Hello,

We refit storage servers for small data centres. The drive bays take E1.S drives, but our customers own thousands of M.2 NVMe SSDs that they want to keep using. Please design an adapter board that lets one of these SSDs (key M, 22 mm wide) work in an E1.S bay. We expect to sell about 5,000 a year. It has to be cheap, or people will buy new drives instead.

It must have the outline of a bare E1.S drive, 111.49 x 31.5 mm (SFF-TA-1006), and a 1C edge plug to SFF-TA-1002, pinned to SFF-TA-1009, on a board 1.57 ±0.13 mm thick. Some hosts add a carrier with four M2.5 screws. From the plug's tip and the centre line, seen on the SSD's side, they sit at (9, -13.25), (13, 13.25), (106.4, -13.25) and (107.4, 13.25) mm.

With its SSD fitted, everything must stay inside a 9.5 mm bay, which holds the board on its middle plane. SSDs may carry chips 1.5 mm high on top and 1.35 mm underneath. Without an SSD it should weigh under 20 g, because some bays hold it by little more than the connector.

It must take SSDs 30, 42, 60 and 80 mm long. A technician should change one on the bench in two minutes with an ordinary cross-head driver. Servers are shipped loaded, so a 10 g SSD must stay seated through a 50 g shock in any direction.

The bay supplies 12 V only. The SSD needs 3.3 V within 5 percent, at 3 A continuously and 6 A in bursts of 100 µs, and four lanes at PCIe 5.0 speed. The adapter is exchanged without tools while the server runs. Air enters from the aisle end at about 2.2 m/s and flows towards the connector.

Regards

The designer's answer:

**Where the 9.5 mm goes**

The bay holds the board on its middle plane, so each face has (9.5 - 1.57) / 2 = 3.97 mm. An SSD is a 0.8 mm card with 1.5 mm of chips on top and 1.35 mm underneath, 3.65 mm in all. That leaves 0.3 mm to share between the gap below and the gap above.

I take a socket of the 3.2 mm height class, which carries the card's underside 1.5 mm over the board. Chips underneath then clear the board by 0.15 mm, and those on top reach 3.8 mm. A socket that carries the card 1 mm higher would put them at 4.8 mm, outside the bay. A cover over the SSD has no room either, so the product is an open board, and the bay's air reaches both faces. The low mass limit points the same way.

Nothing can stand under the SSD. The power parts need another place.

**An SSD set off-centre**

With the 22 mm card on the centre line, a 4.75 mm strip remains on each side. Ceramic capacitors should stay about 3 mm from an edge that is broken out of a panel, which leaves 1.75 mm: too little for a power supply. I move the card 3.3 mm to one side. One strip grows to 8.05 mm, and 5.05 mm of it suits capacitors. The card's other edge stays 1.45 mm inside the board, or 0.95 mm where the board's edge steps in.

The alternative is to put the supply on the back, where there is height to spare. That means a second printing, placing and reflow pass for every board. With all parts on one face, one pass does it.

The shift also suits the data lanes. The plug's tab is centred 4.5 mm off the centre line, so socket and tab are only 1.2 mm out of line. The socket's upper contacts, which carry the lanes, have their tails at its rear, 17.4 mm from the tab's tip. The fingers end at 3 mm, so the straight run is 14.4 mm. The socket also stays clear of the carrier screw at 13 mm.

**One post for four lengths**

The slot's floor lies 21.5 mm from the tip, so the four SSD lengths end at 51.5, 63.5, 81.5 and 101.5 mm. A soldered nut at each place is the obvious answer, but the unused nuts would stand under a longer SSD, where 0.15 mm is free. The places therefore have to be plain holes, and one post moves between them.

A post with a screw from each side fails on height. Between the two heads lie the board, the gap and the card: 1.57 + 1.5 + 0.8 = 3.87 mm. Two M2 threads engaged by one diameter each need 4 mm.

So the post grips the card without a top screw. It has a 1.0 mm groove from 1.4 to 2.4 mm over the board, centred on the card. The user puts the SSD into the socket at a slant, slides the groove onto its end, swings both down into the chosen hole and drives one M2 x 3 screw from behind. The 3 mm neck sits in the card's 3.5 mm notch, so the card can't back out. The socket's contacts lift the card against the flange, which raises the chips there to 2.4 + 1.5 = 3.9 mm. This is the highest point with an SSD fitted.

A 3 mm spigot centres the post in its 3.2 mm hole. It is 1.2 mm long and ends 0.37 mm short of the board's back, so the screw clamps the board and not the spigot. The screw engages 2.63 mm. Its head stands 1.6 mm over the back.

**Shock and clamping**

A 10 g SSD at 50 g pushes with 0.01 x 490 = 5 N. Around the thread the neck is a ring of 3 mm outside and 2 mm inside, with a section modulus of 2.1 mm³. The worst push lifts the flange at its rim, 2.6 mm off the axis, and bends the neck with 5 x 2.6 / 2.1 = 6 MPa, which is little for brass that yields at 120 MPa or more.

Tightened to 0.1 N m, the screw clamps with about 100 / (0.2 x 2) = 250 N. Friction at 0.15 then holds 37 N against the 5 N. The head bears on a ring from 3.2 to 4 mm, or 4.5 mm², which puts 55 MPa on the laminate. Glass-epoxy carries about 400 MPa across its layers.

**3.3 V from 12 V**

A linear regulator would burn (12 - 3.3) x 3 = 26 W. A switching step-down regulator loses about 1 W. I choose one rated at 8 A, with a 1.5 µH coil at 600 kHz. The coil's ripple is 8.7 x 0.275 / (1.5 µH x 600 kHz) = 2.7 A, so a 6 A burst peaks at 7.3 A. The supply as a whole is rated for 3.5 A, and 7 A in bursts.

Nine socket contacts share the current: 3 / 9 = 0.33 A each, against a rating of 0.5 A. A 6 A burst puts 0.67 A through each, above that rating, but only for 100 µs. Fifteen plated holes of 0.3 mm lead the regulator's heat to a bare pad on the back, in the air stream.

For exchange in a running server, the ground fingers touch first. A fuse stands behind the 12 V fingers, and a hot-plug switch raises the voltage slowly. The tab is bevelled at 20 degrees over 0.8 mm on both faces to open the bay's contacts.

**Making 5,000 a year**

- **Board:** four-layer FR4, etched, drilled, plated, routed and bevelled, with hard gold on the fingers. Two layers would leave no unbroken ground beneath the lanes. Routing asks for rounded inside corners. Each board breaks out of its panel at four perforated places. The long edges step in by 0.5 mm at both ends and near the middle.
- **Standoff:** free-cutting brass C360, turned from bar in one set-up and tumbled. A finger has to hold its rim until the screw is snug.
- **Bought:** the M.2 socket, the ISO 7045 screw, and the chips, coil and passives on tape, which the mechanical parts list leaves out.

**Order of assembly**

The bare board is tested for opens, shorts and impedance. Paste is printed, the parts are placed with the socket last, and one reflow solders them. 12 V is applied, 3.3 V is measured at the two test holes, and a test SSD checks the link. The standoff then goes into the 80 mm hole and the rear screw is driven.

**Check against the brief**

- **Outline and carrier holes:** met. 111.49 x 31.5 x 1.57 mm, and 2.7 mm holes at the four places.
- **Plug:** to be tested in a host. The tab is 18.4 mm wide; its 2 x 28 fingers at 0.6 mm pitch belong to the copper layout, where their pinning has yet to be checked against SFF-TA-1009.
- **9.5 mm bay:** to be tested with the tallest SSDs. The highest point is 3.90 mm against 3.97 mm. A board at the 1.70 mm limit leaves exactly 3.90 mm, so the margin is gone, and any error in the groove or the chips breaks the limit. The board's upper thickness limit must be lowered to make room for them.
- **Under 20 g:** met by estimate, at about 12 g without the electronics and the copper. The bare board is 3,340 mm² x 1.57 mm x 1.9 g/cm³ = 10 g. Socket, standoff and screw add 1.5 g, which leaves 8.5 g for the electronics and the copper. I estimate 5 g for them.
- **Four SSD lengths:** met, with holes 30, 42, 60 and 80 mm from the slot's floor.
- **Two-minute change with one driver:** one screw, but to be tested with users. Screw and standoff come loose and can be dropped.
- **50 g shock:** the standoff holds by calculation; the socket and the whole board are to be tested.
- **3.3 V, 3 A and 6 A bursts:** the ratings cover 3 A, but the SSD can't shed the heat of 3 A for long, so lasting load is missed. The bursts, which exceed the socket contacts' continuous rating, and the 5 percent are to be tested.
- **Four PCIe 5.0 lanes:** to be tested. I estimate 1.2 dB of loss in the tracks at 16 GHz.
- **Exchange without tools in a running server:** the board pulls straight out; the live exchange is to be tested.
- **Cheap:** not costed. Quotes for 5,000 a year must be set against the price of a new drive.

One miss and one weak spot remain. The air can carry the heat away: a cased drive's space of 33.75 x 9.5 mm at 2.2 m/s passes 0.71 l/s, which 13 W warms by about 15 °C. But a bare SSD sheds only about 5 W continuously, by estimate, and slows itself down above that. A heat sink needs a thicker bay. At 3 A the SSD turns 3.3 x 3 = 9.9 W into heat, about twice what it sheds. Before release, what it sheds must be measured in the bay's air, and the buyer must either accept about 5 W of lasting load or allow thicker bays for hard-working SSDs, with a sink that adds cost and weight. The board also has no latch, so it relies on the bay's contacts and the host's carrier, and a bay that guides cased drives needs that carrier. The carrier is the host's own part, and the board has the four holes for it. Without it, a 50 g shock pulls on the bay's contacts with up to (0.02 + 0.01) x 490 = 15 N, for a board at the 20 g limit. Unless they are shown to hold more than that, the board needs a latch, or the buyer must agree to ship it only in a carrier. The model still lacks the heat sink.

design.py (build123d, millimetres) builds the pieces and their assembly, and ends with product, the parts list, where each made piece names the folder of its shop programs. Its other words: bodies: what moves as one, the first standing still; joins: how the copies of a body hold; joints: a tree, each at 0 in the pose drawn; after: joints that move first; lifted: off the floor for this move; stops: copies that meet at the end of a range; order: each copy with the way it comes from, and how far; show: about six seconds of the product at work; comes_out: pulls right out; part_of: the larger machine; yearly: how many are made in a year; spec: the ratings, loads, sizes and flows of such a product; tools: tool points with their payload.

FILE: design.py
"""M.2 NVMe to E1.S adapter board."""
from math import copysign, radians, tan

from build123d import *


# Board, seen on its component face: x from the tab's tip, y from the centre line.
# Length, width and thickness: bare E1.S, SFF-TA-1006. The corner holes take a carrier's M2.5 screws.
LENGTH, WIDTH, THICK = 111.49, 31.5, 1.57
CORNER_R = 0.5
RELIEF, ROUTER_D = 0.5, 2  # the long edges step in at both ends and near the middle
RELIEFS = {-1: [(0, 23.5), (48, 55), (100.5, LENGTH + ROUTER_D)],
           1: [(0, 19.5), (47, 56), (100.5, LENGTH + ROUTER_D)]}
BITE_D, BITE_PITCH, BITES = 0.6, 1, 3  # drilled perforations, where the board is broken from its panel
BREAK_OFFS = [(16.8, WIDTH / 2 - RELIEF), (98.7, WIDTH / 2)]
MOUNT_D, MOUNT_RING, MOUNT_Y = 2.7, 4.6, 13.25
MOUNTS = [(9, -MOUNT_Y), (13, MOUNT_Y), (106.4, -MOUNT_Y), (107.4, MOUNT_Y)]
TEST_D, TEST_RING, TEST_X, TEST_Y, TEST_PITCH = 0.9, 1.7, 19.9, -11.9, 2.54
TESTS = [(TEST_X + k * TEST_PITCH, TEST_Y) for k in range(2)]
COOLING_AT, COOLING_D, COOLING_PITCH = (51.1, -11.1), 0.3, (1, 0.8)  # plated holes lead the regulator's heat to a bare pad on the back
COOLING_HOLES = [(COOLING_AT[0] + p.position.X, COOLING_AT[1] + p.position.Y) for p in GridLocations(*COOLING_PITCH, 3, 5)]

# Edge plug for an SFF-TA-1002 1C connector: 2 x 28 fingers at its pitch.
TAB_L, TAB_W, TAB_Y = 6, 18.4, 4.5
FINGERS, FINGER_PITCH, FINGER_W, FINGER_END = 28, 0.6, 0.38, 3
BEVEL, BEVEL_ANGLE = 0.8, 20

# SSD places: M.2 2230, 2242, 2260 and 2280, measured from the floor of the socket's slot.
SSD_X, SSD_Y, SSD_LENGTHS = 21.5, 3.3, (30, 42, 60, 80)
SSD_HOLE_D, SSD_RING = 3.2, 6.5
SSD_HOLES = [(SSD_X + length, SSD_Y) for length in SSD_LENGTHS]
# The card, and its underside over the board: with chips of 1.5 its top stands at 3.8, within the 3.97 that
# a 9.5 bay leaves over each face. No part stands under it, so chips of 1.35 on its underside fit too
SSD_THICK, SEAT_H = 0.8, 1.5

# Socket: M.2 socket 3, key M, height class 3.2; x from its pegs toward the SSD
SOCKET_W, SOCKET_H, SOCKET_REAR, SOCKET_FRONT = 21.9, 3.2, -5.7, 2
SLOT_W, SLOT_H, SLOT_FLOOR, ROOF_FRONT, CHEEK_FRONT, ENTRY_ANGLE = 20.15, 0.92, -1.75, -0.2, 1.05, 20
KEY_W, KEY_Y, KEY_PINS = 1.1, 6.125, range(59, 67)
PEGS, PEG_L, PEG_PLAY = [(-10, 0.9), (10, 1.4)], 0.6, 0.2
PIN_PITCH, PIN_W, PINS = 0.5, 0.2, 75
PIN_Y = {n: (n - (PINS + 1) / 2) * PIN_PITCH / 2 for n in range(1, PINS + 1) if n not in KEY_PINS}
UPPER_TAIL_X, LOWER_TAIL_X, TAIL_L = -5.275, 2.275, 1.2
UPPER_TIP_X, LOWER_TIP_X, PIN_STEM, PIN_PRESS = -0.65, 0.25, 0.3, 0.1
UPPER_ARM_Z, LOWER_ARM_Z, REAR_RECESS, REAR_RECESS_W = SEAT_H + 1.1, SEAT_H - 0.3, 0.9, 19.2
HOLD_X, HOLD_Y, HOLD_L, HOLD_W, HOLD_H = -4.5, 10.35, 2.4, 0.9, 2
SOCKET_X = SSD_X - SLOT_FLOOR

# Standoff: the knurled, grooved post of low M.2 adapters. Its groove is slid onto the SSD's end, its neck into the
# card's 3.5 notch, and both are swung down together; the socket's contacts keep the card up against the flange.
# The spigot ends short of the board's back, so that the rear screw clamps the board
STANDOFF_D, STANDOFF_H, NECK_D, GROOVE_W = 5.5, SOCKET_H, 3, 1
GROOVE_Z = SEAT_H + (SSD_THICK - GROOVE_W) / 2  # the groove is centred on the M.2 card, which is 0.8 +-0.08 thick
SPIGOT_D, SPIGOT_L, EDGE_BREAK = 3, 1.2, 0.15
# The thread is blind, so the standoff can't be screwed on upside down
THREAD_D, THREAD_PITCH, THREAD_L, CORE_D, CORE_L = 2, 0.4, 3.25, 1.6, 3.85

# Rear screw: ISO 7045 M2, with a cross recess.
PAN_L, PAN_D, PAN_H, PAN_R = 3, 4, 1.6, 0.9
CROSS_L, CROSS_W, CROSS_DEPTH, CROSS_SLOPE, CROSS_TURN = 2.2, 0.5, 0.9, 55, 30

ON_BASE = (Align.CENTER, Align.CENTER, Align.MIN)
HANGING = (Align.CENTER, Align.CENTER, Align.MAX)


def board_outline():
    with BuildSketch() as outline:
        with Locations((TAB_L, 0)):
            Rectangle(LENGTH - TAB_L, WIDTH, align=(Align.MIN, Align.CENTER))
        for side, spans in RELIEFS.items():
            for start, end in spans:
                with Locations(((start + end) / 2, side * (WIDTH / 2 - RELIEF + ROUTER_D / 2))):
                    SlotOverall(end - start, ROUTER_D, mode=Mode.SUBTRACT)
        with Locations((0, TAB_Y)):
            Rectangle(TAB_L, TAB_W, align=(Align.MIN, Align.CENTER))
        across = outline.vertices().group_by(Axis.X)
        fillet(across[0] + across[1] + across[-1], CORNER_R)  # the tab's tip, the shoulders, the far end
        with Locations(*[(x, side * y) for x, y in BREAK_OFFS for side in RELIEFS]):
            with GridLocations(BITE_PITCH, 0, BITES, 1):
                Circle(BITE_D / 2, mode=Mode.SUBTRACT)
    return outline.sketch


def make_board():
    with BuildPart() as board:
        extrude(board_outline(), amount=THICK, dir=(0, 0, 1))
        with BuildSketch():
            for places, d in ((MOUNTS, MOUNT_D), (SSD_HOLES, SSD_HOLE_D), (TESTS, TEST_D), (COOLING_HOLES, COOLING_D)):
                with Locations(*places):
                    Circle(d / 2)
            for y, d in PEGS:
                with Locations((SOCKET_X, SSD_Y + y)):
                    Circle((d + PEG_PLAY) / 2)
        extrude(amount=THICK, mode=Mode.SUBTRACT)
        # The tab is bevelled on both faces, to open the bay's contacts.
        drop = BEVEL * tan(radians(BEVEL_ANGLE))
        with BuildSketch(Plane.XZ):
            Polygon((0, 0), (BEVEL, 0), (0, drop), align=None)
            Polygon((0, THICK), (0, THICK - drop), (BEVEL, THICK), align=None)
        extrude(amount=WIDTH / 2, both=True, mode=Mode.SUBTRACT)
    return board.part


def contact_profile(tail_x, tip_x, tip_z, arm_z):
    """A solder tail, a stem, and an arm whose round tip stands in the SSD's way."""
    stem_x = tail_x + copysign((TAIL_L - PIN_STEM) / 2, tip_x - tail_x)
    with BuildSketch(Plane.XZ) as profile:
        with Locations((tail_x, 0)):
            Rectangle(TAIL_L, PIN_W, align=(Align.CENTER, Align.MIN))
        with Locations((stem_x, 0)):
            Rectangle(PIN_STEM, arm_z + PIN_STEM / 2, align=(Align.CENTER, Align.MIN))
        with Locations(((stem_x + tip_x) / 2, arm_z)):
            Rectangle(abs(tip_x - stem_x), PIN_STEM)
        with Locations((tip_x, arm_z)):
            Circle(abs(tip_z - arm_z))
    return profile.sketch


def make_socket_contacts():
    """Odd contacts press on the SSD's top and even ones on its underside; a hold-down tab stands at each end."""
    upper = contact_profile(UPPER_TAIL_X, UPPER_TIP_X, SEAT_H + SSD_THICK - PIN_PRESS, UPPER_ARM_Z)
    lower = contact_profile(LOWER_TAIL_X, LOWER_TIP_X, SEAT_H + PIN_PRESS, LOWER_ARM_Z)
    with BuildPart() as contacts:
        extrude([Pos(0, y) * (upper if n % 2 else lower).face() for n, y in PIN_Y.items()], amount=PIN_W / 2, both=True)
        with Locations((HOLD_X, -HOLD_Y), (HOLD_X, HOLD_Y)):
            Box(HOLD_L, HOLD_W, PIN_W, align=ON_BASE)
            Box(HOLD_L, PIN_W, HOLD_H, align=ON_BASE)
    return contacts.part


def make_socket_housing():
    with BuildPart() as housing:
        with BuildSketch(Plane.XZ) as side:
            Polygon((SOCKET_REAR, 0), (SOCKET_FRONT, 0), (SOCKET_FRONT, SEAT_H), (CHEEK_FRONT, SEAT_H),
                    (CHEEK_FRONT, SOCKET_H), (SOCKET_REAR, SOCKET_H), align=None)
            fillet(side.vertices().group_by(Axis.Y)[-1].sort_by(Axis.X)[-1], SLOT_H)
        extrude(amount=SOCKET_W / 2, both=True)
        # The slot's roof rises toward the mouth, so that the SSD goes in at a slant.
        mouth = SEAT_H + SLOT_H + (ROOF_FRONT - SLOT_FLOOR) * tan(radians(ENTRY_ANGLE))
        with BuildSketch(Plane.XZ):
            Polygon((SLOT_FLOOR, SEAT_H), (SOCKET_FRONT, SEAT_H), (SOCKET_FRONT, SOCKET_H), (ROOF_FRONT, SOCKET_H),
                    (ROOF_FRONT, mouth), (SLOT_FLOOR, SEAT_H + SLOT_H), align=None)
        extrude(amount=SLOT_W / 2, both=True, mode=Mode.SUBTRACT)
        with BuildSketch(Plane.XY.offset(SEAT_H)):  # key rib
            with Locations((SLOT_FLOOR, KEY_Y)):
                SlotOverall(2 * (CHEEK_FRONT - SLOT_FLOOR), KEY_W)
        extrude(amount=SOCKET_H - SEAT_H)
        for y, d in PEGS:
            with Locations((0, y)):
                Cylinder(d / 2, PEG_L, align=HANGING)
        with Locations((SOCKET_REAR, 0)):  # the upper row's tails lie open
            Box(2 * REAR_RECESS, REAR_RECESS_W, SOCKET_H, align=ON_BASE, mode=Mode.SUBTRACT)
        add(make_socket_contacts(), mode=Mode.SUBTRACT)
    return housing.part


def make_standoff():
    with BuildPart() as standoff:
        Cylinder(STANDOFF_D / 2, STANDOFF_H, align=ON_BASE)
        with BuildSketch(Plane.XY.offset(GROOVE_Z)):  # groove
            Circle(STANDOFF_D / 2)
            Circle(NECK_D / 2, mode=Mode.SUBTRACT)
        extrude(amount=GROOVE_W, mode=Mode.SUBTRACT)
        Cylinder(SPIGOT_D / 2, SPIGOT_L, align=HANGING)
        rims = standoff.edges().filter_by(GeomType.CIRCLE)
        chamfer(rims.group_by(SortBy.RADIUS)[-1] + rims.group_by(Axis.Z)[0], EDGE_BREAK)
        with Locations(Plane.XY.offset(-SPIGOT_L)):
            Cylinder(CORE_D / 2, CORE_L, align=ON_BASE, mode=Mode.SUBTRACT)
            Cylinder(THREAD_D / 2, THREAD_L, align=ON_BASE, mode=Mode.SUBTRACT)
    return standoff.part


def make_rear_screw():
    with BuildPart() as screw:
        Cylinder(PAN_D / 2, PAN_H, align=ON_BASE)
        fillet(screw.edges().sort_by(Axis.Z)[-1], PAN_R)
        Cylinder(THREAD_D / 2, PAN_L, align=HANGING)
        chamfer(screw.edges().sort_by(Axis.Z)[0], THREAD_PITCH / 2)
        for plane in (Plane.XZ, Plane.YZ):  # cross recess
            with BuildSketch(plane):
                with Locations((0, PAN_H)):
                    Trapezoid(CROSS_L, CROSS_DEPTH, CROSS_SLOPE, rotation=180, align=(Align.CENTER, Align.MIN))
            extrude(amount=CROSS_W / 2, both=True, mode=Mode.SUBTRACT)
    return screw.part


BOARD_AT = Pos(0, 0, SOCKET_H + THICK) * Rot(180, 0, 0)
SOCKET_AT = BOARD_AT * Pos(SOCKET_X, SSD_Y, THICK)
STANDOFF_AT = BOARD_AT * Pos(*SSD_HOLES[-1], THICK)
SCREW_AT = BOARD_AT * Pos(*SSD_HOLES[-1]) * Rot(180, 0, CROSS_TURN)

if __name__ == "__main__":
    assembly = Compound(children=[
        BOARD_AT * make_board(),  # Board-1
        SOCKET_AT * make_socket_housing(),  # Socket housing-1
        SOCKET_AT * make_socket_contacts(),  # Socket contacts-1
        STANDOFF_AT * make_standoff(),  # Standoff-1
        SCREW_AT * make_rear_screw(),  # Rear screw-1
    ])

SOCKET = "M.2 socket, key M, 67 contacts, 3.2 high at most, PCIe 5.0, 0.5 A a contact"
UNSCREW, LIFT = 360 * PAN_L / THREAD_PITCH, 2 * SPIGOT_L

product = {
    "name": "M.2 NVMe to E1.S adapter board",
    "yearly": 5000,
    "part_of": "server",
    "pieces": {
        "Board": {"folder": "board", "material": "FR4", "finish": "black mask"},
        "Socket housing": {"bought": SOCKET, "material": "LCP V0", "finish": "black plastic", "grams": 0.6},
        "Socket contacts": {"bought": SOCKET, "material": "phosphor bronze", "finish": "gold", "grams": 0.25},
        "Standoff": {"folder": "standoff", "material": "brass C360", "finish": "brass"},
        "Rear screw": {"bought": "ISO7045 M2x3", "finish": "nickel"},
    },
    # With the screw out, the standoff lifts off with the SSD, or moves to the hole at 30, 42 or 60.
    "bodies": {"adapter": ["Board-1"], "screw": ["Rear screw-1"], "standoff": ["Standoff-1"]},
    "joins": [["Socket contacts-1", "Board-1", "solder"]],
    "joints": [{"name": "lift", "type": "slide", "on": "adapter", "moves": "standoff", "at": list(STANDOFF_AT.position), "axis": [0, 0, -1],
                "range": [0, LIFT], "after": {"unscrew": UNSCREW}, "comes_out": True, "lifted": True},
               {"name": "unscrew", "type": "screw", "on": "standoff", "moves": "screw", "at": list(SCREW_AT.position), "axis": [0, 0, 1],
                "pitch": THREAD_PITCH, "range": [0, UNSCREW], "comes_out": True}],
    "stops": [{"joint": "unscrew", "at": 0, "between": ["Rear screw-1", "Board-1"]},
              {"joint": "lift", "at": 0, "between": ["Standoff-1", "Board-1"]}],
    "order": [
        {"put": ["Board-1"]},
        {"put": ["Socket housing-1", "Socket contacts-1"], "from": [0, 0, -1], "travel": 10},
        {"put": ["Standoff-1"], "from": [0, 0, -1], "travel": 10},
        {"put": ["Rear screw-1"], "from": [0, 0, 1], "travel": 10},
    ],
    "show": [{"move": {"unscrew": UNSCREW}, "seconds": 1.5}, {"move": {"lift": LIFT}, "seconds": 0.7}, {"move": {"lift": 0}, "seconds": 0.7},
             {"move": {"unscrew": 0}, "seconds": 1.5}, {"light": True, "seconds": 1.5}],
    # The supply gives the SSD 11.5 W, and 7 A in bursts, at a loss of 1 W. The adapter has no sink:
    # a bare SSD sheds about 5 W for good in this air, and throttles itself when it has run hot above that.
    "spec": {"size": [LENGTH, WIDTH, None], "grams": 12, "volts": 12, "watts": 13,
             # The outline is that of a bare E1.S; with or without an SSD it keeps within the thickness of a 9.5 bay.
             "mates": [["Board-1", "E1.S"], ["Board-1", "SFF-TA-1002 1C edge plug"], ["Socket housing-1", "M.2 socket, key M"]],
             # The board has no latch: the bay's contacts and the host's carrier hold it.
             "swap": {"pull": [1, 0, 0], "grip": "Board-1", "tools": False},
             # The board has no inlet or outlet: the bay's air passes over both faces and the SSD
             "air": {"in": [1, 0, 0], "watts": 13, "rise": 15, "m_s": 2.2}},
}
